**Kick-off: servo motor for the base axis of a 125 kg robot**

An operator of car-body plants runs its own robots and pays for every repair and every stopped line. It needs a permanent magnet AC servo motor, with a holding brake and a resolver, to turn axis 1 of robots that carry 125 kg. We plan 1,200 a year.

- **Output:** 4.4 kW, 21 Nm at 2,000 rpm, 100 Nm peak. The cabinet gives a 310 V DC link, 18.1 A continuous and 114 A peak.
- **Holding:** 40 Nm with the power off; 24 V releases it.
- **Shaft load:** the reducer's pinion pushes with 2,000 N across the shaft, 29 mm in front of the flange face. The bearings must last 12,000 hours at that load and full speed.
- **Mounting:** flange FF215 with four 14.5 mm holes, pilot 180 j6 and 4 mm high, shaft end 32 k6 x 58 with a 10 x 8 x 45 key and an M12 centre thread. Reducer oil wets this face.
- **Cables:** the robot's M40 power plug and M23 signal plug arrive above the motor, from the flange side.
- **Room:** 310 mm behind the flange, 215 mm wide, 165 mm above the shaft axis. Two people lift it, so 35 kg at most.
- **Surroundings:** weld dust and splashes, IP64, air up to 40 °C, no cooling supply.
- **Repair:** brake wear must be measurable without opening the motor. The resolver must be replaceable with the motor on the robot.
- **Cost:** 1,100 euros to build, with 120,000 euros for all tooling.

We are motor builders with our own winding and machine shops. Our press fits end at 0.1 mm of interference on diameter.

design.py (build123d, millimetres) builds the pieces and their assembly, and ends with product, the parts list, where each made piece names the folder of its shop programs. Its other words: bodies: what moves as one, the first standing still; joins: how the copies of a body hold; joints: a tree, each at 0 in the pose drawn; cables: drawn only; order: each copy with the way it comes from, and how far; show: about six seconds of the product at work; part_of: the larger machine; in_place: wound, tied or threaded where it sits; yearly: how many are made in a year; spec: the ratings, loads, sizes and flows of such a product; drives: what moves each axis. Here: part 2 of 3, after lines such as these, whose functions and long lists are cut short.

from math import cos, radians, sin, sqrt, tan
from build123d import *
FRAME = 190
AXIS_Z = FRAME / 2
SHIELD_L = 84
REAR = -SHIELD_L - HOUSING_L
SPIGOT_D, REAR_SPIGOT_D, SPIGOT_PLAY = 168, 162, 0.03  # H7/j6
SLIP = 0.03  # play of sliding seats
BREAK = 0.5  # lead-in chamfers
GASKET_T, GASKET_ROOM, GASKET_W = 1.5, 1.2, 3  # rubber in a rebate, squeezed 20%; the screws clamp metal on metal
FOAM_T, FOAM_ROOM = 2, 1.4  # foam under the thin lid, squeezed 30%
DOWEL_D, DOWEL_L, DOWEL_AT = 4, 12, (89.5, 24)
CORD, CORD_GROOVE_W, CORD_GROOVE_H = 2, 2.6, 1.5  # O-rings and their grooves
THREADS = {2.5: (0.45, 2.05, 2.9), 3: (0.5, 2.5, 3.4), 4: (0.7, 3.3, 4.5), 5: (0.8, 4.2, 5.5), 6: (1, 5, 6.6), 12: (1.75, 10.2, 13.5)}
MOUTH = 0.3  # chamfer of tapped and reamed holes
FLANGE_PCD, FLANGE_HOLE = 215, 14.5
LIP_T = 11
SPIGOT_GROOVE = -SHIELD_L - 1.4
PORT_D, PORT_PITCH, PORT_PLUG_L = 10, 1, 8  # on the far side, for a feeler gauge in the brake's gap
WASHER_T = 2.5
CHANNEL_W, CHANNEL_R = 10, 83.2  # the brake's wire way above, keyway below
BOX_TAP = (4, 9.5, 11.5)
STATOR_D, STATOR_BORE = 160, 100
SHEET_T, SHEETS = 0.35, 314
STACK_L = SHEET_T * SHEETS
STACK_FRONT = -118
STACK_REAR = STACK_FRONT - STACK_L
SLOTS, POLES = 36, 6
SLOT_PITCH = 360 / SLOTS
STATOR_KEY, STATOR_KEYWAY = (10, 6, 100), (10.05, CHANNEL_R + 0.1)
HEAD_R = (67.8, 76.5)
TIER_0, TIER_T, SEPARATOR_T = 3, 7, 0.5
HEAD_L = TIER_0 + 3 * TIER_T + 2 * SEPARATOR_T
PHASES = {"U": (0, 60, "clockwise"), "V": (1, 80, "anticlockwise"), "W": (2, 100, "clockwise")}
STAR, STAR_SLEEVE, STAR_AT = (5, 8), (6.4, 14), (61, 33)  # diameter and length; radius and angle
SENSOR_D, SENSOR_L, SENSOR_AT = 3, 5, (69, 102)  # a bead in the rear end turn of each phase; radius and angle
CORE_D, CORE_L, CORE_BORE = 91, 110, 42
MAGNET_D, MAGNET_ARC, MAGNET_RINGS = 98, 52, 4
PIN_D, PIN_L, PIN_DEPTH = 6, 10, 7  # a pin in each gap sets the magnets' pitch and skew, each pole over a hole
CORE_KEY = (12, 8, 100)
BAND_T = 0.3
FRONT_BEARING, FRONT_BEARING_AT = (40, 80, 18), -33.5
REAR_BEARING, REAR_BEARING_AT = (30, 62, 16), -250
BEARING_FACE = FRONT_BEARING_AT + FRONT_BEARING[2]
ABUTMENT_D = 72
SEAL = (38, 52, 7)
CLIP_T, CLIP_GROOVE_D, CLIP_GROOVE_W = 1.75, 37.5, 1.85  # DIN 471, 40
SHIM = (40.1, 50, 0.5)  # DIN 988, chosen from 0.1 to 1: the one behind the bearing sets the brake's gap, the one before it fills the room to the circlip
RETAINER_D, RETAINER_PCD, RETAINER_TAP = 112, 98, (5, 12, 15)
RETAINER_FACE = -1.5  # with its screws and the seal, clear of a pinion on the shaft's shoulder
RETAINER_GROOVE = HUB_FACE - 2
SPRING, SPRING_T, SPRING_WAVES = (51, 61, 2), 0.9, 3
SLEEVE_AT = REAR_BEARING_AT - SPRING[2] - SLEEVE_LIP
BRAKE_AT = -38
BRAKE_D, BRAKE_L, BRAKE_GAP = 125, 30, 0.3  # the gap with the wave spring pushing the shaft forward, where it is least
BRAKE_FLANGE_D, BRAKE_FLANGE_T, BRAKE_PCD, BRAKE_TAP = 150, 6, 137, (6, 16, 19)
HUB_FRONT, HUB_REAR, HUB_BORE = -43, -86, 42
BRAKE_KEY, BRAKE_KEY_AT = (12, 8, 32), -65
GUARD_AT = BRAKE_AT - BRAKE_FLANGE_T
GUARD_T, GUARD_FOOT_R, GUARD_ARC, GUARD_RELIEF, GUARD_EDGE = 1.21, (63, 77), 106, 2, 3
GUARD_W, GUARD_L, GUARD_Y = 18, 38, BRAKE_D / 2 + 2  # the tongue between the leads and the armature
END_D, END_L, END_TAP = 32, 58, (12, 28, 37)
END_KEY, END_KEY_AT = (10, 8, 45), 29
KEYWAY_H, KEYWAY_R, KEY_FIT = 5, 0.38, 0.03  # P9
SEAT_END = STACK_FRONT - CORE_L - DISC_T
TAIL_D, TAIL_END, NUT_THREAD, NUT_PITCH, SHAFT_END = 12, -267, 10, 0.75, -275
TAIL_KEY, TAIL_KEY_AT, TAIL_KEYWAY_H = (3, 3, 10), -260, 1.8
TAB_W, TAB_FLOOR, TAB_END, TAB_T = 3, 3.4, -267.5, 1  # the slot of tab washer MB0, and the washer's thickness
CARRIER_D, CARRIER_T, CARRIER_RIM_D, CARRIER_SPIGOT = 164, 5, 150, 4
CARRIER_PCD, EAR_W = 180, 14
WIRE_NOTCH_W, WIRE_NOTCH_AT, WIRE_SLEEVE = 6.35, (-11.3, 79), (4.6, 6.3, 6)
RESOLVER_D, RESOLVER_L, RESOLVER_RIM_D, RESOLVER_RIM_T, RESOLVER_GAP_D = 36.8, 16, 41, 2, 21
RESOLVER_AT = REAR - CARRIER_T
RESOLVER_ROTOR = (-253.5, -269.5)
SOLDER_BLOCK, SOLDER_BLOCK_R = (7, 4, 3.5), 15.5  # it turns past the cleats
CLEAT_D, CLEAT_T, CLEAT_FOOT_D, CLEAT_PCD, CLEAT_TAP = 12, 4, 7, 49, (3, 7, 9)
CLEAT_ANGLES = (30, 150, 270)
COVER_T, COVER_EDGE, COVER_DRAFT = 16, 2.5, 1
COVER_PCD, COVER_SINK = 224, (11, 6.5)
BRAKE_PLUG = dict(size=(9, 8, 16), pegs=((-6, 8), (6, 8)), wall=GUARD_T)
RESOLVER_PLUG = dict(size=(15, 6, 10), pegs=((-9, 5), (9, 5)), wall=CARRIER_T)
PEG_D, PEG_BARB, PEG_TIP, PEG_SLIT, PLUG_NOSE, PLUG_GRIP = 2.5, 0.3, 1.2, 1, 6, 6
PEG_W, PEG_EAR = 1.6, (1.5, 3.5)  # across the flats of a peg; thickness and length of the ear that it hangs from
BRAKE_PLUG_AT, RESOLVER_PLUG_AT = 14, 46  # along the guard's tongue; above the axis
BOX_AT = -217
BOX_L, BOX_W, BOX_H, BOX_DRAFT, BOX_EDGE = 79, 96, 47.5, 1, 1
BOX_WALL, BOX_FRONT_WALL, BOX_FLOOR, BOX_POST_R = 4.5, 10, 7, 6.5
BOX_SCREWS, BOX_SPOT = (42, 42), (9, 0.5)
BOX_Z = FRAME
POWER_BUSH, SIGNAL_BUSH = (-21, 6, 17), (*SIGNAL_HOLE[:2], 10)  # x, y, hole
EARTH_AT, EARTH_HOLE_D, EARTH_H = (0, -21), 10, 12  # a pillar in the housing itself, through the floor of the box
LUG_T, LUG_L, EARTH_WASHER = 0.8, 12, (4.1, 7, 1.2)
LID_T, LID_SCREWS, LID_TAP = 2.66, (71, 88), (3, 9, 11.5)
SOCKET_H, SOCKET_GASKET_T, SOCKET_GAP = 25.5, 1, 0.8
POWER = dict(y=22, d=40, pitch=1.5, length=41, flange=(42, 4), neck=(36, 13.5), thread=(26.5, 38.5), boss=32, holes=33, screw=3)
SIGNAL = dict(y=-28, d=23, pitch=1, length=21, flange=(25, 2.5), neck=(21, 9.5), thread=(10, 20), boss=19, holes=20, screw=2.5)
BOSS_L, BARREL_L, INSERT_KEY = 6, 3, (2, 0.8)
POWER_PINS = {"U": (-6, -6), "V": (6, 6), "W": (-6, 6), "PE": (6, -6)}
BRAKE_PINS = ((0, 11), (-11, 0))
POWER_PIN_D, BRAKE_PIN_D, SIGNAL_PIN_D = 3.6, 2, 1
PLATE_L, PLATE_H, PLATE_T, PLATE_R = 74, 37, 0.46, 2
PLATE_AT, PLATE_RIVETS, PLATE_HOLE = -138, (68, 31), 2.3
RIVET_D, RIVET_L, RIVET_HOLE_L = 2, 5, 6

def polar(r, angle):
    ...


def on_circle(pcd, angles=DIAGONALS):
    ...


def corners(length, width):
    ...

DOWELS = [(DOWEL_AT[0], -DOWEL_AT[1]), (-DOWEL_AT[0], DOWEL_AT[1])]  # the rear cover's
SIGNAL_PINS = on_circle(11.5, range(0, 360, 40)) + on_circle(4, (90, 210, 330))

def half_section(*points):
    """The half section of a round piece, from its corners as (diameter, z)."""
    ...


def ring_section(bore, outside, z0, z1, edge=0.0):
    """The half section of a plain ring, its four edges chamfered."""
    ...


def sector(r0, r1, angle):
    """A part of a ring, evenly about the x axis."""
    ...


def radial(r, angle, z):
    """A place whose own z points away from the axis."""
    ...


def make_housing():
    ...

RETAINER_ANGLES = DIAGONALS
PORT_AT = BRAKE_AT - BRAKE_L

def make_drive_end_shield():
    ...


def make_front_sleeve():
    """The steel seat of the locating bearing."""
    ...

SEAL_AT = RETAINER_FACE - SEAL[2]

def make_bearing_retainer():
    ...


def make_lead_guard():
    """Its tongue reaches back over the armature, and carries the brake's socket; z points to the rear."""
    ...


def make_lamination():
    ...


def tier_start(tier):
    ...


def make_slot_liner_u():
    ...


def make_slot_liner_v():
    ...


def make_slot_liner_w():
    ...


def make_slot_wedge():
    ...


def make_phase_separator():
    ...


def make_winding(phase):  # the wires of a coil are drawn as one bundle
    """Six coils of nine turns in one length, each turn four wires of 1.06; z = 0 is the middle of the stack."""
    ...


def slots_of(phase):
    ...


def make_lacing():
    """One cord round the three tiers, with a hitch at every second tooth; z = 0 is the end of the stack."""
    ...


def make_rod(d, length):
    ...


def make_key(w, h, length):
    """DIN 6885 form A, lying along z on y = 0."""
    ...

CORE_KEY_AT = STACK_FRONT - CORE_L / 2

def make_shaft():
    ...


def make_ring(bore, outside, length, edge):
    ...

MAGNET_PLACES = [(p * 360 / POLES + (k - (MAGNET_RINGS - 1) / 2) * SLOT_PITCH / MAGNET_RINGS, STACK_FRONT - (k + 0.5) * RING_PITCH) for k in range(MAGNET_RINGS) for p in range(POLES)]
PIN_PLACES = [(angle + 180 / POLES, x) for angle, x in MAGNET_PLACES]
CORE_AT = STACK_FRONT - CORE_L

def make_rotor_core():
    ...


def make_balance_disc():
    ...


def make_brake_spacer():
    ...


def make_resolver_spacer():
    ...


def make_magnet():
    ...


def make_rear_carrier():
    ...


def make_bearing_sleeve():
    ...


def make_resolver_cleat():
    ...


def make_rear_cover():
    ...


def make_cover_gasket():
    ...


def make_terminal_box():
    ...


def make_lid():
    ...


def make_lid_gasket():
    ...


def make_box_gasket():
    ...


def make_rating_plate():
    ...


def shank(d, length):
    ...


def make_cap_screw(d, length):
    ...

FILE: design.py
def make_countersunk_screw(d, length):
    with BuildPart() as screw:
        revolve(half_section((0, 0), (2.24 * d, 0), (d, -0.62 * d), *shank(d, length)))
        with BuildSketch():
            RegularPolygon(0.3 * d, 6, major_radius=False)
        extrude(amount=-0.44 * d, mode=Mode.SUBTRACT)
    return screw.part


def make_pan_screw(d, length):
    head, height = {2.5: (5, 2.1), 3: (5.6, 2.4), 4: (8, 3.1)}[d]
    with BuildPart() as screw:
        revolve(half_section((0, height), (head, height), (head, 0), (d, 0), *shank(d, length)))
        fillet(screw.edges().group_by(Axis.Z)[-1], 0.55 * height)
        with BuildSketch(Plane.XY.offset(height)):
            Rectangle(d, 0.22 * d)
            Rectangle(0.22 * d, d)
        extrude(amount=-0.55 * height, mode=Mode.SUBTRACT)
    return screw.part


def make_rivet():
    with BuildPart() as rivet:
        revolve(half_section((0, 1.3), (3.7, 1.3), (3.7, 0), (RIVET_D, 0), *shank(RIVET_D, RIVET_L)))
        fillet(rivet.edges().group_by(Axis.Z)[-1], 1.2)
    return rivet.part


def make_o_ring(bore):
    with BuildPart() as ring:
        Torus((bore + CORD) / 2, CORD / 2)
    return ring.part


def ball_track(bore, outside, width, play=0.0):
    """The half section of the ring in which the balls run."""
    with BuildSketch(Plane.XZ) as section:
        with Locations(((bore + outside) / 4, width / 2)):
            Circle(0.15 * (outside - bore) + play)
    return section.sketch


def make_inner_ring(bore, outside, width):
    with BuildPart() as ring:
        revolve(ring_section(bore, bore + 0.32 * (outside - bore), 0, width, BREAK))
        revolve(ball_track(bore, outside, width, 0.05), mode=Mode.SUBTRACT)
    return ring.part


def make_outer_ring(bore, outside, width):  # balls and cage are drawn as one ring
    """With its row of balls, and its seals, which stand back from the faces."""
    land, lip = outside - 0.26 * (outside - bore), bore + 0.32 * (outside - bore) + 0.1
    with BuildPart() as ring:
        revolve(ring_section(land, outside, 0, width, BREAK))
        revolve(ball_track(bore, outside, width))
        for z in (0.6, width - 1.6):
            revolve(ring_section(lip, land + 1, z, z + 1))
    return ring.part


def make_shaft_seal():
    bore, outside, width = SEAL
    with BuildPart() as seal:
        revolve(half_section((outside, 0), (outside, width - BREAK), (outside - 1, width), (outside - 3, width), (outside - 3, 1.6), (bore + 5, 1.6), (bore + 4, width - 1),
                             (bore + 1.5, width - 1), (bore, width - 2.2), (bore + 2, 2.2), (bore, 0.6), (bore, 0)))
    return seal.part


def make_circlip():
    with BuildPart() as clip:
        with BuildSketch():
            with Locations((0, -0.9)):
                Circle(CLIP_GROOVE_D / 2 + 3.5)
            with Locations((0, CLIP_GROOVE_D / 2 + 2)):
                RectangleRounded(15, 8, 2.5)
            Circle(CLIP_GROOVE_D / 2, mode=Mode.SUBTRACT)
            Rectangle(3, CLIP_GROOVE_D, align=(Align.CENTER, Align.MIN), mode=Mode.SUBTRACT)
            with Locations((-4.3, CLIP_GROOVE_D / 2 + 3), (4.3, CLIP_GROOVE_D / 2 + 3)):
                Circle(1.25, mode=Mode.SUBTRACT)
        extrude(amount=CLIP_T)
    return clip.part


def make_wave_spring():  # its waves are drawn as steps
    """A closed ring, at its fitted height."""
    (bore, outside, height), step = SPRING, 180 / SPRING_WAVES
    crest = sector(bore / 2, outside / 2, step)
    with BuildPart() as spring:
        for z, start in ((0, 0), (height - SPRING_T, step)):
            with BuildSketch(Plane.XY.offset(z)):
                with PolarLocations(0, SPRING_WAVES, start):
                    add(crest)
            extrude(amount=SPRING_T)
        flank = sector(bore / 2, outside / 2, 2)
        with BuildSketch():
            with PolarLocations(0, 2 * SPRING_WAVES, step / 2):
                add(flank)
        extrude(amount=height)
    return spring.part


def make_brake_body():
    """Flange, coil, magnet and the two pole rings; z = 0 is the mounting face."""
    flange = BRAKE_FLANGE_D - SLIP
    with BuildPart() as body:
        revolve(half_section((60, -2), (ABUTMENT_D, -2), (ABUTMENT_D, 0), (flange - 1, 0), (flange, -BREAK), (flange, -BRAKE_FLANGE_T), (BRAKE_D, -BRAKE_FLANGE_T), (BRAKE_D, -BRAKE_L), (60, -BRAKE_L)))
        revolve(ring_section(82, 108, -BRAKE_L, 1.5 - BRAKE_L), mode=Mode.SUBTRACT)
        with Locations(*on_circle(BRAKE_PCD)):
            Hole(THREADS[BRAKE_TAP[0]][2] / 2)
    return body.part


def make_brake_armature():
    """Armature, flat spring and keyed hub."""
    front, rear, face = HUB_FRONT - BRAKE_AT, HUB_REAR - BRAKE_AT, -BRAKE_L - BRAKE_GAP
    with BuildPart() as armature:
        revolve(half_section((HUB_BORE, front - BREAK), (HUB_BORE + 1, front), (56, front), (56, face - 7), (68, face - 7), (68, face), (BRAKE_D, face), (BRAKE_D, face - 6.5),
                             (100, face - 6.5), (100, face - 12), (60, face - 12), (56, rear), (HUB_BORE + 1, rear), (HUB_BORE, rear + BREAK)))
        with BuildSketch():
            Rectangle(BRAKE_KEY[0] + SLIP, HUB_BORE / 2 + 3.3, align=(Align.CENTER, Align.MIN))
        extrude(amount=rear, mode=Mode.SUBTRACT)
    return armature.part


def make_port_plug():
    with BuildPart() as plug:
        revolve(half_section((0, 0), (PORT_D, 0), *shank(PORT_D, PORT_PLUG_L)))
        with BuildSketch():
            RegularPolygon(PORT_D / 4, 6, major_radius=False)
        extrude(amount=-PORT_PLUG_L / 2, mode=Mode.SUBTRACT)
    return plug.part


def make_resolver_stator():
    """z = 0 is the face of its rim that lies on the carrier."""
    d, front, mouth = RESOLVER_D - SLIP, RESOLVER_L - RESOLVER_RIM_T, RESOLVER_GAP_D + 5
    with BuildPart() as stator:
        revolve(half_section((RESOLVER_GAP_D + 0.6, 2), (mouth, 1), (mouth, -RESOLVER_RIM_T), (RESOLVER_RIM_D, -RESOLVER_RIM_T), (RESOLVER_RIM_D, 0), (d, 0), (d, front - BREAK), (d - 1, front),
                             (mouth, front), (mouth, front - 2), (RESOLVER_GAP_D + 0.6, front - 3)))
        with Locations((0, SOLDER_BLOCK_R, -RESOLVER_RIM_T)):
            Box(*SOLDER_BLOCK, align=(Align.CENTER, Align.CENTER, Align.MAX))
    return stator.part


def make_resolver_rotor():
    length = RESOLVER_ROTOR[0] - RESOLVER_ROTOR[1]
    with BuildPart() as rotor:
        revolve(ring_section(TAIL_D, 18, 0, length, MOUTH))
        revolve(ring_section(16, RESOLVER_GAP_D, 2, length - 3, BREAK))
        Box(TAIL_KEY[0], TAIL_D / 2 + 1.4, length, align=(Align.CENTER, Align.MIN, Align.MIN), mode=Mode.SUBTRACT)
    return rotor.part


NUT_D, NUT_T, NUT_SLOT = 18, 4, (2, 3)  # KM0; depth and width of its slots


def make_lock_nut():
    with BuildPart() as nut:
        revolve(half_section((NUT_THREAD, 0), (NUT_D, 0), (NUT_D, NUT_T - 1), (NUT_D - 3, NUT_T), (NUT_THREAD, NUT_T)))
        with PolarLocations(NUT_D / 2, 4):
            Box(2 * NUT_SLOT[0], NUT_SLOT[1], 3 * NUT_T, mode=Mode.SUBTRACT)
    return nut.part


def make_tab_washer():
    """Its inner tab lies in the shaft's slot, and one outer tab is bent into the nut's."""
    with BuildPart() as washer:
        with BuildSketch():
            Circle(NUT_D / 2 - 0.5)
            with PolarLocations(NUT_D / 2 - 0.5, 8, -50, 320):
                Rectangle(4, TAB_W - 0.2)
            Circle(NUT_THREAD / 2 + 0.05, mode=Mode.SUBTRACT)
            with Locations((0, TAB_FLOOR + 0.1)):
                Rectangle(TAB_W - 0.1, 2, align=(Align.CENTER, Align.MIN))
        extrude(amount=TAB_T)
        with Locations((0, 1.2 - NUT_D / 2, 0)):
            Box(NUT_SLOT[1] - 0.1, TAB_T, TAB_T + NUT_T / 2, align=(Align.CENTER, Align.CENTER, Align.MIN))
    return washer.part


def snap_peg(root, wall):
    """A split peg along z. Its two legs spring from a root above the wall, and have their barbs behind it."""
    stem, barb, tip = PEG_D - 0.1, PEG_D + 2 * PEG_BARB, wall + PEG_TIP
    with BuildPart() as peg:
        revolve(half_section((0, -root), (stem, -root), (stem, wall), (barb, wall), (PEG_D - 2 * PEG_BARB, tip), (0, tip)))
        with Locations((0, 0, (tip - root) / 2)):
            Box(2 * barb, PEG_W, root + tip, mode=Mode.INTERSECT)
            Box(PEG_SLIT, barb, root + tip, mode=Mode.SUBTRACT)
    return peg.part


def make_inner_socket(plug):
    """It stands on y = 0, its mouth toward +z, held by two pegs that hang from ears at its top; a rib keys the plug."""
    (w, h, length), (ear_t, ear_l), (peg_x, peg_z) = plug["size"], PEG_EAR, plug["pegs"][1]
    peg = snap_peg(h - ear_t, plug["wall"])
    with BuildPart() as socket:
        Box(w, h, length, align=(Align.CENTER, Align.MIN, Align.MIN))
        with Locations((0, h, peg_z)):
            Box(2 * peg_x + PEG_D, ear_t, ear_l, align=(Align.CENTER, Align.MAX, Align.CENTER))
        with BuildSketch(Plane.XY.offset(length)):
            with Locations((0, h / 2)):
                Rectangle(w - 2, h - 2)
            with Locations((w / 4, 1)):
                Rectangle(1, 2, mode=Mode.SUBTRACT)
        extrude(amount=-PLUG_NOSE, mode=Mode.SUBTRACT)
        with Locations(*[Location((x, 0, z), (90, 0, 0)) for x, z in plug["pegs"]]):
            add(peg)
    return socket.part


def make_inner_plug(plug):  # its latch is left off
    """From the origin of its socket."""
    w, h, length = plug["size"]
    with BuildPart() as part:
        with BuildSketch(Plane.XY.offset(length)):
            with Locations((0, h / 2)):
                Rectangle(w - 2, h - 2)
            with Locations((w / 4, 1)):
                Rectangle(1, 2, mode=Mode.SUBTRACT)
        extrude(amount=-PLUG_NOSE)
        with Locations((0, h / 2, length)):
            Box(w, h - 1, PLUG_GRIP, align=(Align.CENTER, Align.CENTER, Align.MIN))
    return part.part


def make_receptacle(socket):  # its thread is drawn as rings
    """The shell with its flange, thread and polarising key; z = 0 is the back of the flange."""
    d, length, pitch = socket["d"], socket["length"], socket["pitch"]
    (side, thick), (neck, neck_end), (start, end) = socket["flange"], socket["neck"], socket["thread"]
    boss, mouth = socket["boss"] - 0.2, 0.9 * d
    crests = [p for k in range(round((end - start) / pitch)) for p in ((d, start + (k + 0.1) * pitch), (d - 0.8 * pitch, start + (k + 0.5) * pitch), (d, start + (k + 0.9) * pitch))]
    with BuildPart() as shell:
        with BuildSketch():
            RectangleRounded(side, side, 2)
            with Locations(*corners(socket["holes"], socket["holes"])):
                Circle(socket["screw"] / 2 + 0.1, mode=Mode.SUBTRACT)
        extrude(amount=thick)
        revolve(half_section((0, -BOSS_L), (boss, -BOSS_L), (boss, 0), (neck, 0), (neck, neck_end - 1), (d, neck_end), *crests, (d, length - BREAK), (d - 1, length), (0, length)))
        revolve(half_section((0, -BOSS_L), (boss - 3, -BOSS_L), (boss - 3, neck_end), (mouth, neck_end), (mouth, length), (0, length)), mode=Mode.SUBTRACT)
        with Locations((0, mouth / 2, neck_end)):
            Box(2, 2, length - neck_end - 3, align=(Align.CENTER, Align.CENTER, Align.MIN))
        with Locations((0, (boss - 3) / 2, -BOSS_L)):
            Box(INSERT_KEY[0], 2 * INSERT_KEY[1], BOSS_L + neck_end, align=(Align.CENTER, Align.CENTER, Align.MIN))
    return shell.part


def make_insert(socket, pins):  # its latches are left off
    """The keyed plug on the motor's leads, which clicks into the shell from inside the box."""
    radius = (socket["boss"] - 3.2) / 2
    with BuildPart() as insert:
        with BuildSketch(Plane.XY.offset(-BOSS_L)):
            Circle(radius)
            with Locations((0, radius)):
                Rectangle(INSERT_KEY[0], 2 * INSERT_KEY[1], mode=Mode.SUBTRACT)
            for d, places in pins:
                with Locations(*places):
                    Circle(d / 2, mode=Mode.SUBTRACT)
        extrude(amount=BOSS_L + socket["neck"][1])
    return insert.part


def make_contact(socket, d):
    """A crimp barrel behind the insert, a retaining collar before it, and the pin."""
    tip, collar = socket["length"] - 4, socket["neck"][1]
    with BuildPart() as contact:
        revolve(half_section((0, -BOSS_L - BARREL_L), (1.4 * d, -BOSS_L - BARREL_L), (1.4 * d, -BOSS_L), (d, -BOSS_L), (d, collar), (1.4 * d, collar), (d, collar + d),
                             (d, tip - d / 2), (d / 2, tip), (0, tip)))
    return contact.part


def make_socket_gasket(socket):
    side = socket["flange"][0]
    with BuildPart() as gasket:
        with BuildSketch():
            RectangleRounded(side, side, 2)
            Circle(socket["boss"] / 2, mode=Mode.SUBTRACT)
            with Locations(*corners(socket["holes"], socket["holes"])):
                Circle(socket["screw"] / 2 + 0.1, mode=Mode.SUBTRACT)
        extrude(amount=SOCKET_GASKET_T)
    return gasket.part


def make_bush(d):
    with BuildPart() as bush:
        revolve(half_section((d - 2, 0), (d, 0), (d, BOX_FLOOR), (d + 2, BOX_FLOOR), (d + 2, BOX_FLOOR + 1.5), (d - 1, BOX_FLOOR + 1.5), (d - 2, BOX_FLOOR + 1)))
    return bush.part


def make_earth_pillar():
    """Hexagon spacer M4, 7 across flats, with a stud below and a tapped hole above."""
    size = BOX_TAP[0]
    with BuildPart() as pillar:
        with BuildSketch():
            RegularPolygon(3.5, 6, major_radius=False)
        extrude(amount=EARTH_H)
        revolve(half_section((0, 0), (size, 0), *shank(size, 2 * size)))
        with Locations((0, 0, EARTH_H)):
            Hole(size / 2, 2 * size)
    return pillar.part


def make_earth_lug():
    with BuildPart() as lug:
        with BuildSketch():
            Circle(4.5)
            Rectangle(LUG_L, 4, align=(Align.MIN, Align.CENTER))
            Circle(2.15, mode=Mode.SUBTRACT)
        extrude(amount=LUG_T)
        with BuildSketch(Plane.YZ.offset(LUG_L / 2)):
            with Locations((0, 2.5)):
                Circle(2.4)
        extrude(amount=LUG_L / 2)
    return lug.part


# ---------------------------------------------------------------- places


def station(x, y=0.0, z=0.0, turn=0.0, back=False):
    """On the shaft's axis at x, or y and z beside it, facing the drive end (or the rear), turned about that line."""
    way = -1 if back else 1
    return Location(Plane((x, y, AXIS_Z + z), (0, way, 0), (way, 0, 0))) * Rot(0, 0, turn)


def in_box(x, y, z):
    return Location((BOX_AT + x, y, BOX_Z + z))


def on_socket(socket, out, y=0.0, z=0.0):
    return station(BOX_AT + BOX_L / 2 + out, socket["y"] + y, BOX_Z + SOCKET_H - AXIS_Z + z)


def on_band(out, x=0.0, z=0.0):
    return Location((PLATE_AT + x, -FRAME / 2 - out, AXIS_Z + z), (90, 0, 0))


def outward(r, angle, x):
    """Facing away from the shaft's axis."""
    return station(0) * radial(r, angle, x)


def rear_tier(phase):
    """The station of a phase's rear end turns."""
    return STACK_REAR - tier_start(PHASES[phase][0]) - TIER_T / 2


SLOT_ANGLES = [(k + 0.5) * SLOT_PITCH for k in range(SLOTS)]
STACK_MIDDLE = STACK_FRONT - STACK_L / 2
STAR_PLACE = outward(*STAR_AT, rear_tier("U") - (TIER_T + STAR_SLEEVE[0]) / 2) * Rot(90, 0, 0)  # on the rear of U's coils, its z round the axis
BRAKE_SOCKET = station(GUARD_AT - BRAKE_PLUG_AT, z=GUARD_Y + GUARD_T, back=True)
RESOLVER_SOCKET = Location(Plane((RESOLVER_AT, WIRE_NOTCH_AT[0], AXIS_Z + RESOLVER_PLUG_AT), (0, 1, 0), (0, 0, 1)))
EARTH_LUG = in_box(*EARTH_AT, EARTH_H) * Rot(0, 0, 90)

if __name__ == "__main__":
    lamination, wedge, separator, lacing = make_lamination(), make_slot_wedge(), make_phase_separator(), make_lacing()
    liner_u, liner_v, liner_w = make_slot_liner_u(), make_slot_liner_v(), make_slot_liner_w()
    bead, magnet_pin, shim = make_rod(SENSOR_D, SENSOR_L), make_rod(PIN_D, PIN_L), make_ring(*SHIM, 0)
    magnet, disc, cleat, rivet = make_magnet(), make_balance_disc(), make_resolver_cleat(), make_rivet()
    dowel, washer = make_rod(DOWEL_D, DOWEL_L), make_ring(12.2, 18, WASHER_T, MOUTH)
    m12x35, m6x16, m6x20, m4x14, m5x16 = make_cap_screw(12, 35), make_cap_screw(6, 16), make_cap_screw(6, 20), make_cap_screw(4, 14), make_countersunk_screw(5, 16)
    m3x10, m25x8 = make_pan_screw(3, 10), make_pan_screw(2.5, 8)
    power_pin, brake_pin, signal_pin = make_contact(POWER, POWER_PIN_D), make_contact(POWER, BRAKE_PIN_D), make_contact(SIGNAL, SIGNAL_PIN_D)
    assembly = Compound(children=[
        station(-SHIELD_L) * make_housing(),  # Housing-1
        station(0) * make_drive_end_shield(),  # Drive end shield-1
        station(FRONT_BEARING_AT) * make_front_sleeve(),  # Front sleeve-1
        outward(FRAME / 2, 0, PORT_AT) * make_port_plug(),  # Port plug-1
        station(0) * make_bearing_retainer(),  # Bearing retainer-1
        station(REAR) * make_rear_carrier(),  # Rear carrier-1
        station(SLEEVE_AT) * make_bearing_sleeve(),  # Bearing sleeve-1
        station(REAR - (GASKET_ROOM + GASKET_T) / 2) * make_cover_gasket(),  # Cover gasket-1
        station(REAR) * make_rear_cover(),  # Rear cover-1
        *[station(STACK_REAR + k * SHEET_T) * lamination for k in range(SHEETS)],  # Lamination
        station(STACK_MIDDLE, z=-CHANNEL_R) * make_key(*STATOR_KEY),  # Stator key-1
        *[station(STACK_MIDDLE, turn=SLOT_ANGLES[k]) * liner_u for k in slots_of("U")],  # Slot liner U
        *[station(STACK_MIDDLE, turn=SLOT_ANGLES[k]) * liner_v for k in slots_of("V")],  # Slot liner V
        *[station(STACK_MIDDLE, turn=SLOT_ANGLES[k]) * liner_w for k in slots_of("W")],  # Slot liner W
        *[station(STACK_MIDDLE, turn=a) * wedge for a in SLOT_ANGLES],  # Slot wedge
        station(STACK_MIDDLE) * make_winding("U"),  # Winding U-1
        station(STACK_MIDDLE) * make_winding("V"),  # Winding V-1
        station(STACK_MIDDLE) * make_winding("W"),  # Winding W-1
        *[station(x + way * (tier_start(k) + TIER_T), back=way < 0) * separator for k in (0, 1) for x, way in ((STACK_FRONT, 1), (STACK_REAR, -1))],  # Phase separator
        STAR_PLACE * Pos(0, 0, -STAR[1] / 2) * make_rod(*STAR),  # Star point-1
        STAR_PLACE * Pos(0, 0, -STAR_SLEEVE[1] / 2) * make_ring(STAR[0], *STAR_SLEEVE, 0),  # Star sleeve-1
        *[outward(*SENSOR_AT, rear_tier(phase)) * bead for phase in PHASES],  # Thermistor
        *[station(x, back=back) * lacing for x, back in ((STACK_FRONT, False), (STACK_REAR, True))],  # Lacing
        station(0) * make_shaft(),  # Shaft-1
        station(CORE_AT) * make_rotor_core(),  # Rotor core-1
        station(CORE_KEY_AT, z=CORE_BORE / 2 - KEYWAY_H) * make_key(*CORE_KEY),  # Core key-1
        *[station(x) * disc for x in (STACK_FRONT, SEAT_END)],  # Balance disc
        *[outward(CORE_D / 2 - PIN_DEPTH, angle, x) * magnet_pin for angle, x in PIN_PLACES],  # Magnet pin
        *[station(x, turn=angle) * magnet for angle, x in MAGNET_PLACES],  # Magnet
        station(CORE_AT) * make_ring(MAGNET_D, MAGNET_D + 2 * BAND_T, CORE_L, 0),  # Rotor band-1
        station(END_KEY_AT, z=END_D / 2 - KEYWAY_H) * make_key(*END_KEY),  # Output key-1
        station(BRAKE_KEY_AT, z=HUB_BORE / 2 - KEYWAY_H) * make_key(*BRAKE_KEY),  # Brake key-1
        station(BRAKE_AT) * make_brake_body(),  # Brake body-1
        station(BRAKE_AT) * make_brake_armature(),  # Brake armature-1
        station(GUARD_AT, back=True) * make_lead_guard(),  # Lead guard-1
        BRAKE_SOCKET * make_inner_socket(BRAKE_PLUG),  # Brake socket-1
        BRAKE_SOCKET * make_inner_plug(BRAKE_PLUG),  # Brake plug-1
        station(HUB_FRONT) * make_brake_spacer(),  # Brake spacer-1
        *[station(x) * shim for x in (FRONT_BEARING_AT - SHIM[2], BEARING_FACE)],  # Shim
        station(FRONT_BEARING_AT) * make_inner_ring(*FRONT_BEARING),  # Front bearing inner ring-1
        station(FRONT_BEARING_AT) * make_outer_ring(*FRONT_BEARING),  # Front bearing outer ring-1
        station(BEARING_FACE + SHIM[2]) * make_circlip(),  # Circlip-1
        station(SEAL_AT) * make_shaft_seal(),  # Shaft seal-1
        station(RETAINER_GROOVE - CORD_GROOVE_W / 2) * make_o_ring(FRONT_BEARING[1] - 2 * CORD_GROOVE_H),  # Retainer O-ring-1
        station(SPIGOT_GROOVE - CORD_GROOVE_W / 2) * make_o_ring(SPIGOT_D - 2 * CORD_GROOVE_H),  # Shield O-ring-1
        station(REAR_BEARING_AT) * make_inner_ring(*REAR_BEARING),  # Rear bearing inner ring-1
        station(REAR_BEARING_AT) * make_outer_ring(*REAR_BEARING),  # Rear bearing outer ring-1
        station(REAR_BEARING_AT - SPRING[2]) * make_wave_spring(),  # Wave spring-1
        station(RESOLVER_ROTOR[0]) * make_resolver_spacer(),  # Resolver spacer-1
        station(RESOLVER_ROTOR[1]) * make_resolver_rotor(),  # Resolver rotor-1
        station(RESOLVER_AT) * make_resolver_stator(),  # Resolver stator-1
        station(TAIL_KEY_AT, z=TAIL_D / 2 - TAIL_KEYWAY_H) * make_key(*TAIL_KEY),  # Resolver key-1
        station(RESOLVER_ROTOR[1], back=True) * make_tab_washer(),  # Tab washer-1
        station(RESOLVER_ROTOR[1] - TAB_T, back=True) * make_lock_nut(),  # Lock nut-1
        RESOLVER_SOCKET * make_inner_socket(RESOLVER_PLUG),  # Resolver socket-1
        RESOLVER_SOCKET * make_inner_plug(RESOLVER_PLUG),  # Resolver plug-1
        *[station(RESOLVER_AT, *p, back=True) * cleat for p in on_circle(CLEAT_PCD, CLEAT_ANGLES)],  # Resolver cleat
        *[station(RESOLVER_AT - CLEAT_T, *p, back=True) * m3x10 for p in on_circle(CLEAT_PCD, CLEAT_ANGLES)],  # Cleat screw
        station(REAR + CARRIER_SPIGOT, *WIRE_NOTCH_AT, back=True) * make_ring(*WIRE_SLEEVE, 0),  # Wire sleeve-1
        *[station(x - DOWEL_L / 2, *p) * dowel for x, p in ((-SHIELD_L, DOWEL_AT), *[(REAR, p) for p in DOWELS])],  # Dowel
        *[station(LIP_T - SHIELD_L, *p) * washer for p in on_circle(FLANGE_PCD)],  # Spring washer
        *[station(LIP_T - SHIELD_L + WASHER_T, *p) * m12x35 for p in on_circle(FLANGE_PCD)],  # Shield screw
        *[station(RETAINER_FACE - 0.1, *p) * m5x16 for p in on_circle(RETAINER_PCD, RETAINER_ANGLES)],  # Retainer screw
        *[station(GUARD_AT - (GUARD_T if z > 0 else 0), y, z, back=True) * m6x20 for y, z in on_circle(BRAKE_PCD)],  # Brake screw
        *[station(REAR - CARRIER_T, *p, back=True) * m6x16 for p in on_circle(CARRIER_PCD)],  # Carrier screw
        *[station(REAR - COVER_T + COVER_SINK[1], *p, back=True) * m6x20 for p in on_circle(COVER_PCD)],  # Cover screw
        in_box(0, 0, (GASKET_ROOM - GASKET_T) / 2) * make_box_gasket(),  # Box gasket-1
        in_box(0, 0, 0) * make_terminal_box(),  # Terminal box-1
        *[in_box(*p, BOX_FLOOR - BOX_SPOT[1]) * m4x14 for p in corners(*BOX_SCREWS)],  # Box screw
        in_box(*POWER_BUSH[:2], 0) * make_bush(POWER_BUSH[2]),  # Cable bush-1
        in_box(*SIGNAL_BUSH[:2], 0) * make_bush(SIGNAL_BUSH[2]),  # Signal bush-1
        in_box(*EARTH_AT, 0) * make_earth_pillar(),  # Earth pillar-1
        EARTH_LUG * make_earth_lug(),  # Earth lug-1
        in_box(*EARTH_AT, EARTH_H + LUG_T) * make_ring(*EARTH_WASHER, 0),  # Earth washer-1
        in_box(*EARTH_AT, EARTH_H + LUG_T + EARTH_WASHER[2]) * make_pan_screw(4, 8),  # Earth screw-1
        on_socket(POWER, (SOCKET_GAP - SOCKET_GASKET_T) / 2) * make_socket_gasket(POWER),  # Power gasket-1
        on_socket(POWER, SOCKET_GAP) * make_receptacle(POWER),  # Power receptacle-1

        on_socket(POWER, SOCKET_GAP) * make_insert(POWER, ((POWER_PIN_D, POWER_PINS.values()), (BRAKE_PIN_D, BRAKE_PINS))),  # Power insert-1
        *[on_socket(POWER, SOCKET_GAP, *p) * power_pin for p in POWER_PINS.values()],  # Power contact
        *[on_socket(POWER, SOCKET_GAP, *p) * brake_pin for p in BRAKE_PINS],  # Brake contact
        *[on_socket(POWER, SOCKET_GAP + POWER["flange"][1], *p) * m3x10 for p in corners(POWER["holes"], POWER["holes"])],  # Power flange screw
        on_socket(SIGNAL, (SOCKET_GAP - SOCKET_GASKET_T) / 2) * make_socket_gasket(SIGNAL),  # Signal gasket-1
        on_socket(SIGNAL, SOCKET_GAP) * make_receptacle(SIGNAL),  # Signal receptacle-1
        on_socket(SIGNAL, SOCKET_GAP) * make_insert(SIGNAL, ((SIGNAL_PIN_D, SIGNAL_PINS),)),  # Signal insert-1
        *[on_socket(SIGNAL, SOCKET_GAP, *p) * signal_pin for p in SIGNAL_PINS],  # Signal contact
        *[on_socket(SIGNAL, SOCKET_GAP + SIGNAL["flange"][1], *p) * m25x8 for p in corners(SIGNAL["holes"], SIGNAL["holes"])],  # Signal flange screw
        in_box(0, 0, BOX_H - (FOAM_ROOM + FOAM_T) / 2) * make_lid_gasket(),  # Lid gasket-1
        in_box(0, 0, BOX_H) * make_lid(),  # Lid-1
        *[in_box(*p, BOX_H + LID_T) * m3x10 for p in corners(*LID_SCREWS)],  # Lid screw
        on_band(0) * make_rating_plate(),  # Rating plate-1
        *[on_band(PLATE_T, *p) * rivet for p in corners(*PLATE_RIVETS)],  # Plate rivet
    ])


# ---------------------------------------------------------------- wiring


def lead(d, colour, *points):
    """A wire along straight runs, bent at each corner to 3.3 diameters."""
    points = [Vector(p) for p in points]
    ways = [(b - a).normalized() for a, b in zip(points, points[1:])]
    through = [(points[0], ways[0])]
    for corner, before, after in zip(points[1:], ways, ways[1:]):
        back = 3.3 * d * tan(radians(before.get_angle(after)) / 2)
        through += [(corner - before * back, before), (corner + after * back, after)]
    through.append((points[-1], ways[-1]))
    return {"d": d, "finish": f"{colour} plastic", "through": [["stator", [round(v, 2) for v in p], [round(v, 3) for v in way]] for p, way in through]}


def spot(place, x=0.0, y=0.0, z=0.0):
    return (place * Pos(x, y, z)).position


def barrel(socket, pin, behind=0.0):
    """The end of a contact's crimp barrel, or a point behind it."""
    return on_socket(socket, SOCKET_GAP - BOSS_L - BARREL_L - behind, *pin).position


def across_box(x, y, end, straight=16):
    """Up through a bush at x, y, across the box, and straight on to its end."""
    return (x, y, end.Z), end - Vector(straight, 0, 0), end


CHANNEL_Z = AXIS_Z + (STATOR_D / 2 + CHANNEL_R) / 2
POWER_X, SIGNAL_X = BOX_AT + POWER_BUSH[0], BOX_AT + SIGNAL_BUSH[0]
PAIR_D, PAIR_TAIL = 2, 10  # a screened pair, and the length that is stripped
PAIR_PLACES = on_circle(2.4, (330, 90, 210))  # the three pairs in a triangle


def phase_lead(phase, colour, ahead, angle, x, y):
    """From the first coil, a little ahead of its tier's middle, to x and y from the middle of the bush."""
    start, x, y = spot(outward(HEAD_R[1], angle, rear_tier(phase) + ahead)), POWER_X + x, POWER_BUSH[1] + y
    return lead(3.6, colour, start, (x, y, FRAME - 2), *across_box(x, y, barrel(POWER, POWER_PINS[phase])))


def star_tails():
    """The sleeved ends of the three last coils: U and W enter the splice from one end, V from the other."""
    r, half = STAR_AT[0], STAR[1] / 2
    u, v, w = (spot(outward(r + out, angle, x)) for out, angle, x in ((-1.3, 21.6, rear_tier("U") - 2.5), (0, 41.6, rear_tier("V") + 0.8), (1.3, 18.4, rear_tier("W") + 2.5)))
    return [lead(2.4, "white", v, spot(STAR_PLACE, z=half)), *(lead(2.4, "white", start, spot(STAR_PLACE, y=y, z=-2 * half), spot(STAR_PLACE, y=y, z=-half)) for start, y in ((u, -1.25), (w, 1.25)))]


def earth_lead():
    start, pin = spot(EARTH_LUG, LUG_L, 0, 2.5), POWER_PINS["PE"]
    return lead(3.6, "green", start, (start.X, barrel(POWER, pin).Y, start.Z), barrel(POWER, pin, 7), barrel(POWER, pin))


def brake_tail(k, colour):
    """From the brake's coil, round the edge of the guard, into the socket."""
    end = spot(BRAKE_SOCKET, 1.5 - 3 * k, BRAKE_PLUG["size"][1] / 2)
    start = spot(outward(BRAKE_D / 2, 77, GUARD_AT - 3 - 2 * k))
    return lead(1.6, colour, start, (start.X, start.Y, end.Z), (start.X, end.Y, end.Z), end)


def brake_lead(k, colour):
    """From the plug along the channel; a loop in the box takes up the 50 that is needed to reach the socket with the shield drawn off."""
    _, h, length = BRAKE_PLUG["size"]
    start, end = spot(BRAKE_SOCKET, 1.5 - 3 * k, h / 2, length + PLUG_GRIP), barrel(POWER, BRAKE_PINS[1 - k])
    x, y, top, low = POWER_X + 4.5, 1.9 + 1.8 * k, BOX_Z + BOX_H - 3, BOX_Z + 20
    loop = [(x, y, top), (x + 14, y, top), (x + 14, y, low), (x + 27, y, low), *([(x + 27, y, end.Z)] if k else [])]
    return lead(1.6, colour, start, start - Vector(3.5, 0, 0), (STACK_FRONT + HEAD_L - 3.5, y, CHANNEL_Z), (x, y, CHANNEL_Z), *loop, end - Vector(10, 0, 0), end)


def resolver_tail(k, colour):
    """From the solder block to the socket, with a step that lets the stator be trimmed by 20 degrees each way."""
    start = Vector(RESOLVER_AT - RESOLVER_RIM_T - 1.5, 1.15 * (k - 2.5), AXIS_Z + SOLDER_BLOCK_R + SOLDER_BLOCK[1] / 2)
    end, level = spot(RESOLVER_SOCKET, 2 * (k - 2.5), RESOLVER_AT - start.X), start.Z + 8 + 1.3 * k
    return lead(1, colour, start, (start.X, start.Y, level), (start.X, end.Y, level), end)


def screened_pair(k):
    """From the resolver's plug, through the carrier and along the signal way; in the box it parts into two cores and the screen's drain wire."""
    (dy, dz), pins = PAIR_PLACES[k], (SIGNAL_PINS[2 * k], SIGNAL_PINS[2 * k + 1], SIGNAL_PINS[9 + (k - 1) % 3])
    start = spot(RESOLVER_SOCKET, 3 * (1 - k), 3.8, RESOLVER_PLUG["size"][2] + PLUG_GRIP)
    y, z, out = WIRE_NOTCH_AT[0] + dy, AXIS_Z + WIRE_NOTCH_AT[1] + dz, dz + 0.6
    fork = sum((barrel(SIGNAL, pin, PAIR_TAIL) for pin in pins), Vector()) / 3
    pair = lead(PAIR_D, "grey", start, start + Vector(0, 0, 2), (start.X - out, y, z), (SIGNAL_X + 1 - out, y, z), *across_box(SIGNAL_X + 1 - out, y, fork, 10))
    return [pair, *(lead(0.8, colour, fork, barrel(SIGNAL, pin, 3), barrel(SIGNAL, pin)) for pin, colour in zip(pins, ("white", "brown", "green")))]


def sensor_leads():
    """The three beads in series."""
    def above(phase, side, r):
        return spot(outward(r, SENSOR_AT[1], rear_tier(phase) + 0.6 * side))

    top, y = SENSOR_AT[0] + SENSOR_L, SIGNAL_BUSH[1] - 2.5
    links = [lead(0.8, "yellow", above(a, -1, top), above(a, -1, top + 4.5), above(b, 1, top + 4.5), above(b, 1, top)) for a, b in ("UV", "VW")]
    return links + [lead(0.8, "blue", above(phase, side, top), corner := above(phase, side, top + 7), (SIGNAL_X + side, y, corner.Z), *across_box(SIGNAL_X + side, y, barrel(SIGNAL, SIGNAL_PINS[pin])))
                    for phase, side, pin in (("U", 1, 7), ("W", -1, 6))]


# ---------------------------------------------------------------- product


def copies(name, count):
    return [f"{name}-{k + 1}" for k in range(count)]


def put(names, way, travel):
    return {"put": [names] if isinstance(names, str) else names, "from": list(way), "travel": travel}


def put_inward(name, angle, travel):
    return put(name, (0, *(round(v, 4) for v in polar(1, angle))), travel)


def made(folder, material, finish, **more):
    return {"folder": folder, "material": material, "finish": finish, **more}


def bought(name, material, finish, grams, **more):
    return {"bought": name, "material": material, "finish": finish, "grams": grams, **more}


def screw(name):
    return {"bought": name, "finish": "blackened steel"}


FRONT, BACK, ABOVE, BELOW, NEAR, FAR = (1, 0, 0), (-1, 0, 0), (0, 0, 1), (0, 0, -1), (0, -1, 0), (0, 1, 0)
PAINT = "#333335 paint"
WIRE = "enamelled copper wire 1.06 grade 2, class H, 4 in hand"
BRAKE = "permanent magnet holding brake 24 V DC 26 W, 48 Nm, size 125, hub bore 42"
RESOLVER = "frameless brushless resolver size 15, 36.8 x 16, 2 poles, 7 V 10 kHz, bore 12 with keyway"
BRAKE_CONNECTOR = "keyed latching connector pair, 2 poles, 5 A, 150 C"
RESOLVER_CONNECTOR = "keyed latching connector pair, 6 poles, pitch 2, 150 C"
FRONT_BALLS, REAR_BALLS = "deep groove ball bearing 6208-2RS C3 40x80x18, polyurea grease", "deep groove ball bearing 6206-2RS C3 30x62x16, polyurea grease"
POWER_SOCKET = "flange receptacle connector M40, keyed, 3 + PE + 2 pins, 630 V 70 A"
SIGNAL_SOCKET = "flange receptacle connector M23, keyed, 12 pins, 125 V 7 A"
LAMINATIONS, WEDGES, MAGNETS, PINS = copies("Lamination", SHEETS), copies("Slot wedge", SLOTS), copies("Magnet", len(MAGNET_PLACES)), copies("Magnet pin", len(PIN_PLACES))
LINERS = {phase: copies(f"Slot liner {phase}", SLOTS // len(PHASES)) for phase in PHASES}
ALL_LINERS = [liner for liners in LINERS.values() for liner in liners]
SHAFT_KEYS = ["Output key-1", "Brake key-1", "Core key-1", "Resolver key-1"]
BEADS = copies("Thermistor", len(PHASES))
MIDDLE_SHEET = LAMINATIONS[SHEETS // 2]
POWER_PARTS = ["Power insert-1", *copies("Power contact", len(POWER_PINS)), *copies("Brake contact", len(BRAKE_PINS))]
SIGNAL_PARTS = ["Signal insert-1", *copies("Signal contact", len(SIGNAL_PINS))]

product = {
    "name": "Robot axis servo motor",
    "yearly": 1200,
    "part_of": "industrial robot",
    "pieces": {
        "Housing": made("housing", "aluminium 6063-T6", PAINT),
        "Drive end shield": made("drive_end_shield", "aluminium A356", PAINT),
        "Front sleeve": made("front_sleeve", "steel C45", "steel"),
        "Lead guard": made("lead_guard", "galvanised steel DX51D", "zinc steel"),
        "Bearing retainer": made("bearing_retainer", "aluminium 6061-T6", "aluminium"),
        "Rear carrier": made("rear_carrier", "aluminium A356", "aluminium"),
        "Bearing sleeve": made("bearing_sleeve", "steel C45", "steel"),
        "Rear cover": made("rear_cover", "aluminium A356", PAINT),
        "Cover gasket": made("cover_gasket", "rubber FKM", "black rubber"),
        "Lamination": made("lamination", "electrical steel M270-35A", "steel"),
        # Liners, wedges and separators are calendered aramid paper, good for 220 C (class H and above), which is worked like card
        **{f"Slot liner {phase}": made(f"slot_liner_{phase.lower()}", "card", "#eee6d0 plastic", flexible=True) for phase in PHASES},
        "Slot wedge": made("slot_wedge", "card", "#d8c58e plastic", flexible=True),
        "Phase separator": made("phase_separator", "card", "#eee6d0 plastic"),
        "Shaft": made("shaft", "alloy steel 42CrMo4", "steel"),
        "Rotor core": made("rotor_core", "steel C45", "steel"),
        "Balance disc": made("balance_disc", "aluminium 6061-T6", "aluminium"),
        "Brake spacer": made("brake_spacer", "steel C45", "steel"),
        "Resolver spacer": made("resolver_spacer", "free-cutting steel 11SMnPb30", "steel"),
        "Resolver cleat": made("resolver_cleat", "free-cutting steel 11SMnPb30", "zinc steel"),
        "Terminal box": made("terminal_box", "aluminium A356", PAINT),
        "Box gasket": made("box_gasket", "rubber FKM", "black rubber"),
        "Lid": made("lid", "aluminium 5052-H32", PAINT),
        "Lid gasket": made("lid_gasket", "foam", "black rubber"),
        "Rating plate": made("rating_plate", "aluminium 5052-H32", "aluminium"),
        **{f"Winding {phase}": bought(f"{WIRE}, phase {phase}, first coil {way}", "copper", "copper", 740) for phase, (_, _, way) in PHASES.items()},
        "Star point": bought("tinned copper crimp splice 5 x 8", "copper", "tin", 1.2),
        "Star sleeve": bought("silicone glass sleeving 5 x 0.7, class H, 4 kV", "silicone", "white plastic", 0.2),
        "Thermistor": bought("triple PTC thermistor 150 C, DIN 44082, reinforced insulation 4 kV", "silicone", "black plastic", 0.1),
        "Lacing": bought("glass lacing cord 1.6 x 0.8", "fabric", "#d9c7a0 plastic", 3),
        # 114 A drives 830 kA/m against the edge of a pole; at 150 C this grade bears 1100 before its knee, and keeps 1.03 T
        "Magnet": bought("Sm2Co17 arc magnet, Br 1.08 T, HcJ 1990 kA/m, 98 x 91 x 27.4, 52 degrees", "samarium cobalt", "steel", 34),
        "Magnet pin": bought("grooved pin DIN 1473 6x10 A2", "stainless steel 304", "stainless steel", 2.2),
        "Rotor band": bought("glass banding tape 0.3 with epoxy", "fabric", "#cdb877 plastic", 19),
        "Stator key": bought("parallel key DIN 6885-3 A 10x6x100", "steel", "steel", 46),
        "Output key": bought("parallel key DIN 6885 A 10x8x45", "steel", "steel", 27),
        "Brake key": bought("parallel key DIN 6885 A 12x8x32", "steel", "steel", 22),
        "Core key": bought("parallel key DIN 6885 A 12x8x100", "steel", "steel", 73),
        "Resolver key": bought("parallel key DIN 6885 A 3x3x10", "steel", "steel", 0.7),
        "Shim": bought("shim ring DIN 988 40x50x0.5", "steel", "steel", 2.8),
        "Port plug": bought("sealing screw plug DIN 906 M10x1", "steel", "blackened steel", 3.5,
                            threads=[{"male": True, "d": PORT_D, "pitch": PORT_PITCH, "from": [0, 0, 0], "to": [0, 0, -PORT_PLUG_L]}]),
        "Brake socket": bought(BRAKE_CONNECTOR, "PPS-GF40", "black plastic", 1.5),
        "Brake plug": bought(BRAKE_CONNECTOR, "PPS-GF40", "white plastic", 1),
        "Resolver socket": bought(RESOLVER_CONNECTOR, "PPS-GF40", "black plastic", 1.2),
        "Resolver plug": bought(RESOLVER_CONNECTOR, "PPS-GF40", "white plastic", 1.2),
        "Brake body": bought(BRAKE, "steel", "zinc steel", 1650),
        "Brake armature": bought(BRAKE, "steel", "steel", 750),
        "Resolver stator": bought(RESOLVER, "steel", "stainless steel", 65),
        "Resolver rotor": bought(RESOLVER, "steel", "copper", 20),
        "Front bearing inner ring": bought(FRONT_BALLS, "steel", "steel", 120),
        "Front bearing outer ring": bought(FRONT_BALLS, "steel", "steel", 250),
        "Rear bearing inner ring": bought(REAR_BALLS, "steel", "steel", 65),
        "Rear bearing outer ring": bought(REAR_BALLS, "steel", "steel", 135),
        "Circlip": bought("circlip DIN 471 40x1.75", "spring steel", "blackened steel", 6, flexible=True),
        "Wave spring": bought("wave spring washer 61x51x0.9 for a 62 bearing, 3 waves, free height 3.9, 250 N at 2", "spring steel", "blackened steel", 6, flexible=True),
        "Lock nut": bought("bearing lock nut KM0 M10x0.75", "steel", "steel", 4, threads=[{"male": False, "d": NUT_THREAD, "pitch": NUT_PITCH, "from": [0, 0, 0], "to": [0, 0, NUT_T]}]),
        "Tab washer": bought("tab washer MB0", "steel", "steel", 1.3),
        "Shaft seal": bought("radial shaft seal DIN 3760 AS 38x52x7 FKM", "rubber FKM", "#6b3a2a rubber", 12),
        "Retainer O-ring": {"bought": "ORING 77x2", "material": "rubber FKM"},
        "Shield O-ring": {"bought": "ORING 165x2", "material": "rubber FKM"},
        "Dowel": {"bought": "ISO2338 4x12"},
        "Spring washer": bought("spring washer DIN 7980 M12", "spring steel", "zinc steel", 3),
        "Earth washer": bought("spring washer DIN 7980 M4", "spring steel", "zinc steel", 0.2),
        # Each screw that has no spring washer goes in with medium threadlocker, which no join lists
        "Shield screw": screw("ISO4762 M12x35"),
        "Retainer screw": screw("ISO10642 M5x16"),
        "Brake screw": screw("ISO4762 M6x20"),
        "Carrier screw": screw("ISO4762 M6x16"),
        "Cover screw": screw("ISO4762 M6x20"),
        "Box screw": screw("ISO4762 M4x14"),
        "Cleat screw": {"bought": "ISO7045 M3x10"},
        "Earth screw": {"bought": "ISO7045 M4x8"},
        "Lid screw": {"bought": "ISO7045 M3x10"},
        "Power flange screw": {"bought": "ISO7045 M3x10"},
        "Signal flange screw": {"bought": "ISO7045 M2.5x8"},
        "Plate rivet": bought("round head grooved pin ISO 8746 2x5", "steel", "zinc steel", 0.2),
        "Cable bush": bought("rubber grommet for a 17 hole", "silicone", "black rubber", 0.6),
        "Signal bush": bought("rubber grommet for a 10 hole", "silicone", "black rubber", 0.3),
        "Wire sleeve": bought("silicone sleeve 4.6 x 6.3", "silicone", "black rubber", 0.2),
        "Earth pillar": bought("hexagon spacer M4 x 12, male and female", "brass", "nickel", 4,
                               threads=[{"male": male, "d": 4, "pitch": 0.7, "from": [0, 0, z], "to": [0, 0, z - 8]} for male, z in ((True, 0), (False, EARTH_H))]),
        "Earth lug": bought("crimp ring terminal M4, 4 mm2", "copper", "tin", 1.5),
        "Power receptacle": bought(POWER_SOCKET, "brass", "nickel", 130),
        "Power insert": bought(POWER_SOCKET, "PBT-GF30 V0", "black plastic", 17),
        "Power contact": bought(POWER_SOCKET, "brass", "gold", 4),
        "Brake contact": bought(POWER_SOCKET, "brass", "gold", 1.2),
        "Power gasket": bought("flat gasket for a connector flange 42 x 42", "rubber FKM", "black rubber", 1.7),
        "Signal receptacle": bought(SIGNAL_SOCKET, "brass", "nickel", 30),
        "Signal insert": bought(SIGNAL_SOCKET, "PBT-GF30 V0", "black plastic", 4),
        "Signal contact": bought(SIGNAL_SOCKET, "brass", "gold", 0.2),
        "Signal gasket": bought("flat gasket for a connector flange 25 x 25", "rubber FKM", "black rubber", 0.6),
    },
    "bodies": {
        "stator": ["Housing-1"],
        "rotor": ["Shaft-1", "Rotor core-1", *copies("Balance disc", 2), *MAGNETS, *PINS, "Rotor band-1", *SHAFT_KEYS, "Brake armature-1", "Brake spacer-1", *copies("Shim", 2),
                  "Front bearing inner ring-1", "Circlip-1", "Rear bearing inner ring-1", "Resolver spacer-1", "Resolver rotor-1", "Tab washer-1", "Lock nut-1"],
    },
    "joins": [
        *[[a, b, "glue"] for a, b in zip(LAMINATIONS, LAMINATIONS[1:])],  # the sheet's bonding varnish, baked under pressure
        # Heat-conducting class H epoxy fills the seat and sets at 150 C, where the bore has opened by 0.24. Cooler than that, the housing squeezes it:
        # by 0.24 at 20 C, and by 0.06 with the housing at 125 C and the stack at 135 C. It holds all the sheets; three are listed
        *[[part, "Housing-1", "glue"] for part in (LAMINATIONS[0], MIDDLE_SHEET, LAMINATIONS[-1], "Stator key-1")],
        # Impregnating resin bonds each of the following to all that it touches; one neighbour is listed, or two for a liner
        *[[liner, MIDDLE_SHEET, "glue"] for liner in ALL_LINERS],
        *[[paper, f"Winding {phase}-1", "glue"] for phase in PHASES for paper in (*LINERS[phase], *(WEDGES[k] for k in slots_of(phase)))],
        *[[ring, "Winding V-1", "glue"] for ring in copies("Phase separator", 4)],
        *[[bead, f"Winding {phase}-1", "glue"] for bead, phase in zip(BEADS, PHASES)],
        ["Star sleeve-1", "Winding U-1", "glue"],
        ["Star point-1", "Star sleeve-1", "press"],
        *[[cord, "Winding W-1", "tie"] for cord in copies("Lacing", 2)],
        *[[part, "Shaft-1", "press"] for part in ("Rotor core-1", *copies("Balance disc", 2), "Front bearing inner ring-1", "Rear bearing inner ring-1", *SHAFT_KEYS)],
        *[[pin, "Rotor core-1", "press"] for pin in PINS],
        *[[magnet, "Rotor core-1", "glue"] for magnet in MAGNETS],
        *[["Rotor band-1", magnet, "glue"] for magnet in MAGNETS],
        ["Front sleeve-1", "Drive end shield-1", "press"],
        ["Bearing sleeve-1", "Rear carrier-1", "press"],
        ["Brake socket-1", "Lead guard-1", "snap"],
        ["Resolver socket-1", "Rear carrier-1", "snap"],
        ["Wire sleeve-1", "Rear carrier-1", "glue"],
        ["Shaft seal-1", "Bearing retainer-1", "press"],
        *[[bush, "Terminal box-1", "press"] for bush in ("Cable bush-1", "Signal bush-1")],
        *[[pin, "Housing-1", "press"] for pin in copies("Dowel", 3) + copies("Plate rivet", 4)],
    ],
    "joints": [{"name": "shaft", "type": "hinge", "on": "stator", "moves": "rotor", "at": [0, 0, AXIS_Z], "axis": [1, 0, 0]}],
    # 54 turns a phase and 3.5 mWb a pole give 1.16 Nm/A: 21 Nm at 18.1 A, 100 Nm at 114 A with the iron saturating.
    "drives": [{"joint": "shaft", "by": [MIDDLE_SHEET, "Rotor core-1"], "rated": 21, "peak": 100, "speed": 12000, "brake": True}],
    # Supplies, all from the robot's cabinet, which holds the fuses, and whose stop circuit cuts the inverter and the brake's rail:
    #   motor       inverter on a 310 V link, 18.1 A rated, 114 A peak   M40 contacts U, V, W   3 x 4 mm2 to the first coils; the last are joined in star
    #   earth       protective conductor                                 M40 contact PE         4 mm2 to its own pillar in the housing
    #   brake       brake relay, 24 V DC, 1.1 A; holds without current   M40 contacts + and -   2 x 0.75 mm2 PTFE, 600 V, along the housing's channel to the brake's plug
    #   resolver    resolver input, 7 V 10 kHz, 50 mA                    M23 contacts 1 to 6    excitation, sine and cosine: three twisted, screened and sheathed pairs to the resolver's plug
    #   screens     signal earth of the controller                       M23 contacts 10 to 12  open at the resolver's end
    #   thermistors over-temperature input, 2.5 V, 1 mA                  M23 contacts 7 and 8   2 x 0.14 mm2 PTFE, 4 kV, to three beads in series, one in each phase
    # The signals have a channel, a hole and a bush of their own, and keep to the near side of the box.
    "cables": [
        phase_lead("U", "black", -0.5, 82.5, 3, 3.5), phase_lead("V", "brown", 0.8, 82, -1.3, 5), phase_lead("W", "grey", 1.2, 85, -4.8, 1), *star_tails(), earth_lead(),
        *[wire(k, colour) for wire in (brake_tail, brake_lead) for k, colour in enumerate(("red", "black"))],
        *[resolver_tail(k, colour) for k, colour in enumerate(("white", "orange", "red", "black", "yellow", "blue"))],
        *[wire for k in range(len(PAIR_PLACES)) for wire in screened_pair(k)],
        *sensor_leads(),
    ],
    "order": [
        {"group": "star", "steps": [{"put": ["Star point-1"]}, put("Star sleeve-1", (0, *(round(v, 4) for v in polar(1, STAR_AT[1] + 90))), 15)]},
        {"group": "wound stator", "steps": [
            {"put": LAMINATIONS[:1]},
            *[put(sheet, FRONT, 2) for sheet in LAMINATIONS[1:]],
            put("Stator key-1", BELOW, 15),
            put(ALL_LINERS, FRONT, 135),
            {"put": ["Winding U-1"], "in_place": "wound"},
            put("Phase separator-1", FRONT, 20), put("Phase separator-2", BACK, 20),
            {"put": ["Winding V-1"], "in_place": "wound"},
            put("Phase separator-3", FRONT, 20), put("Phase separator-4", BACK, 20),
            {"put": ["Winding W-1"], "in_place": "wound"},
            put(WEDGES, FRONT, 145),
            put("@star", BACK, 30),
            *[put_inward(bead, SENSOR_AT[1], 15) for bead in BEADS],
            {"put": copies("Lacing", 2), "in_place": "tied"}]},
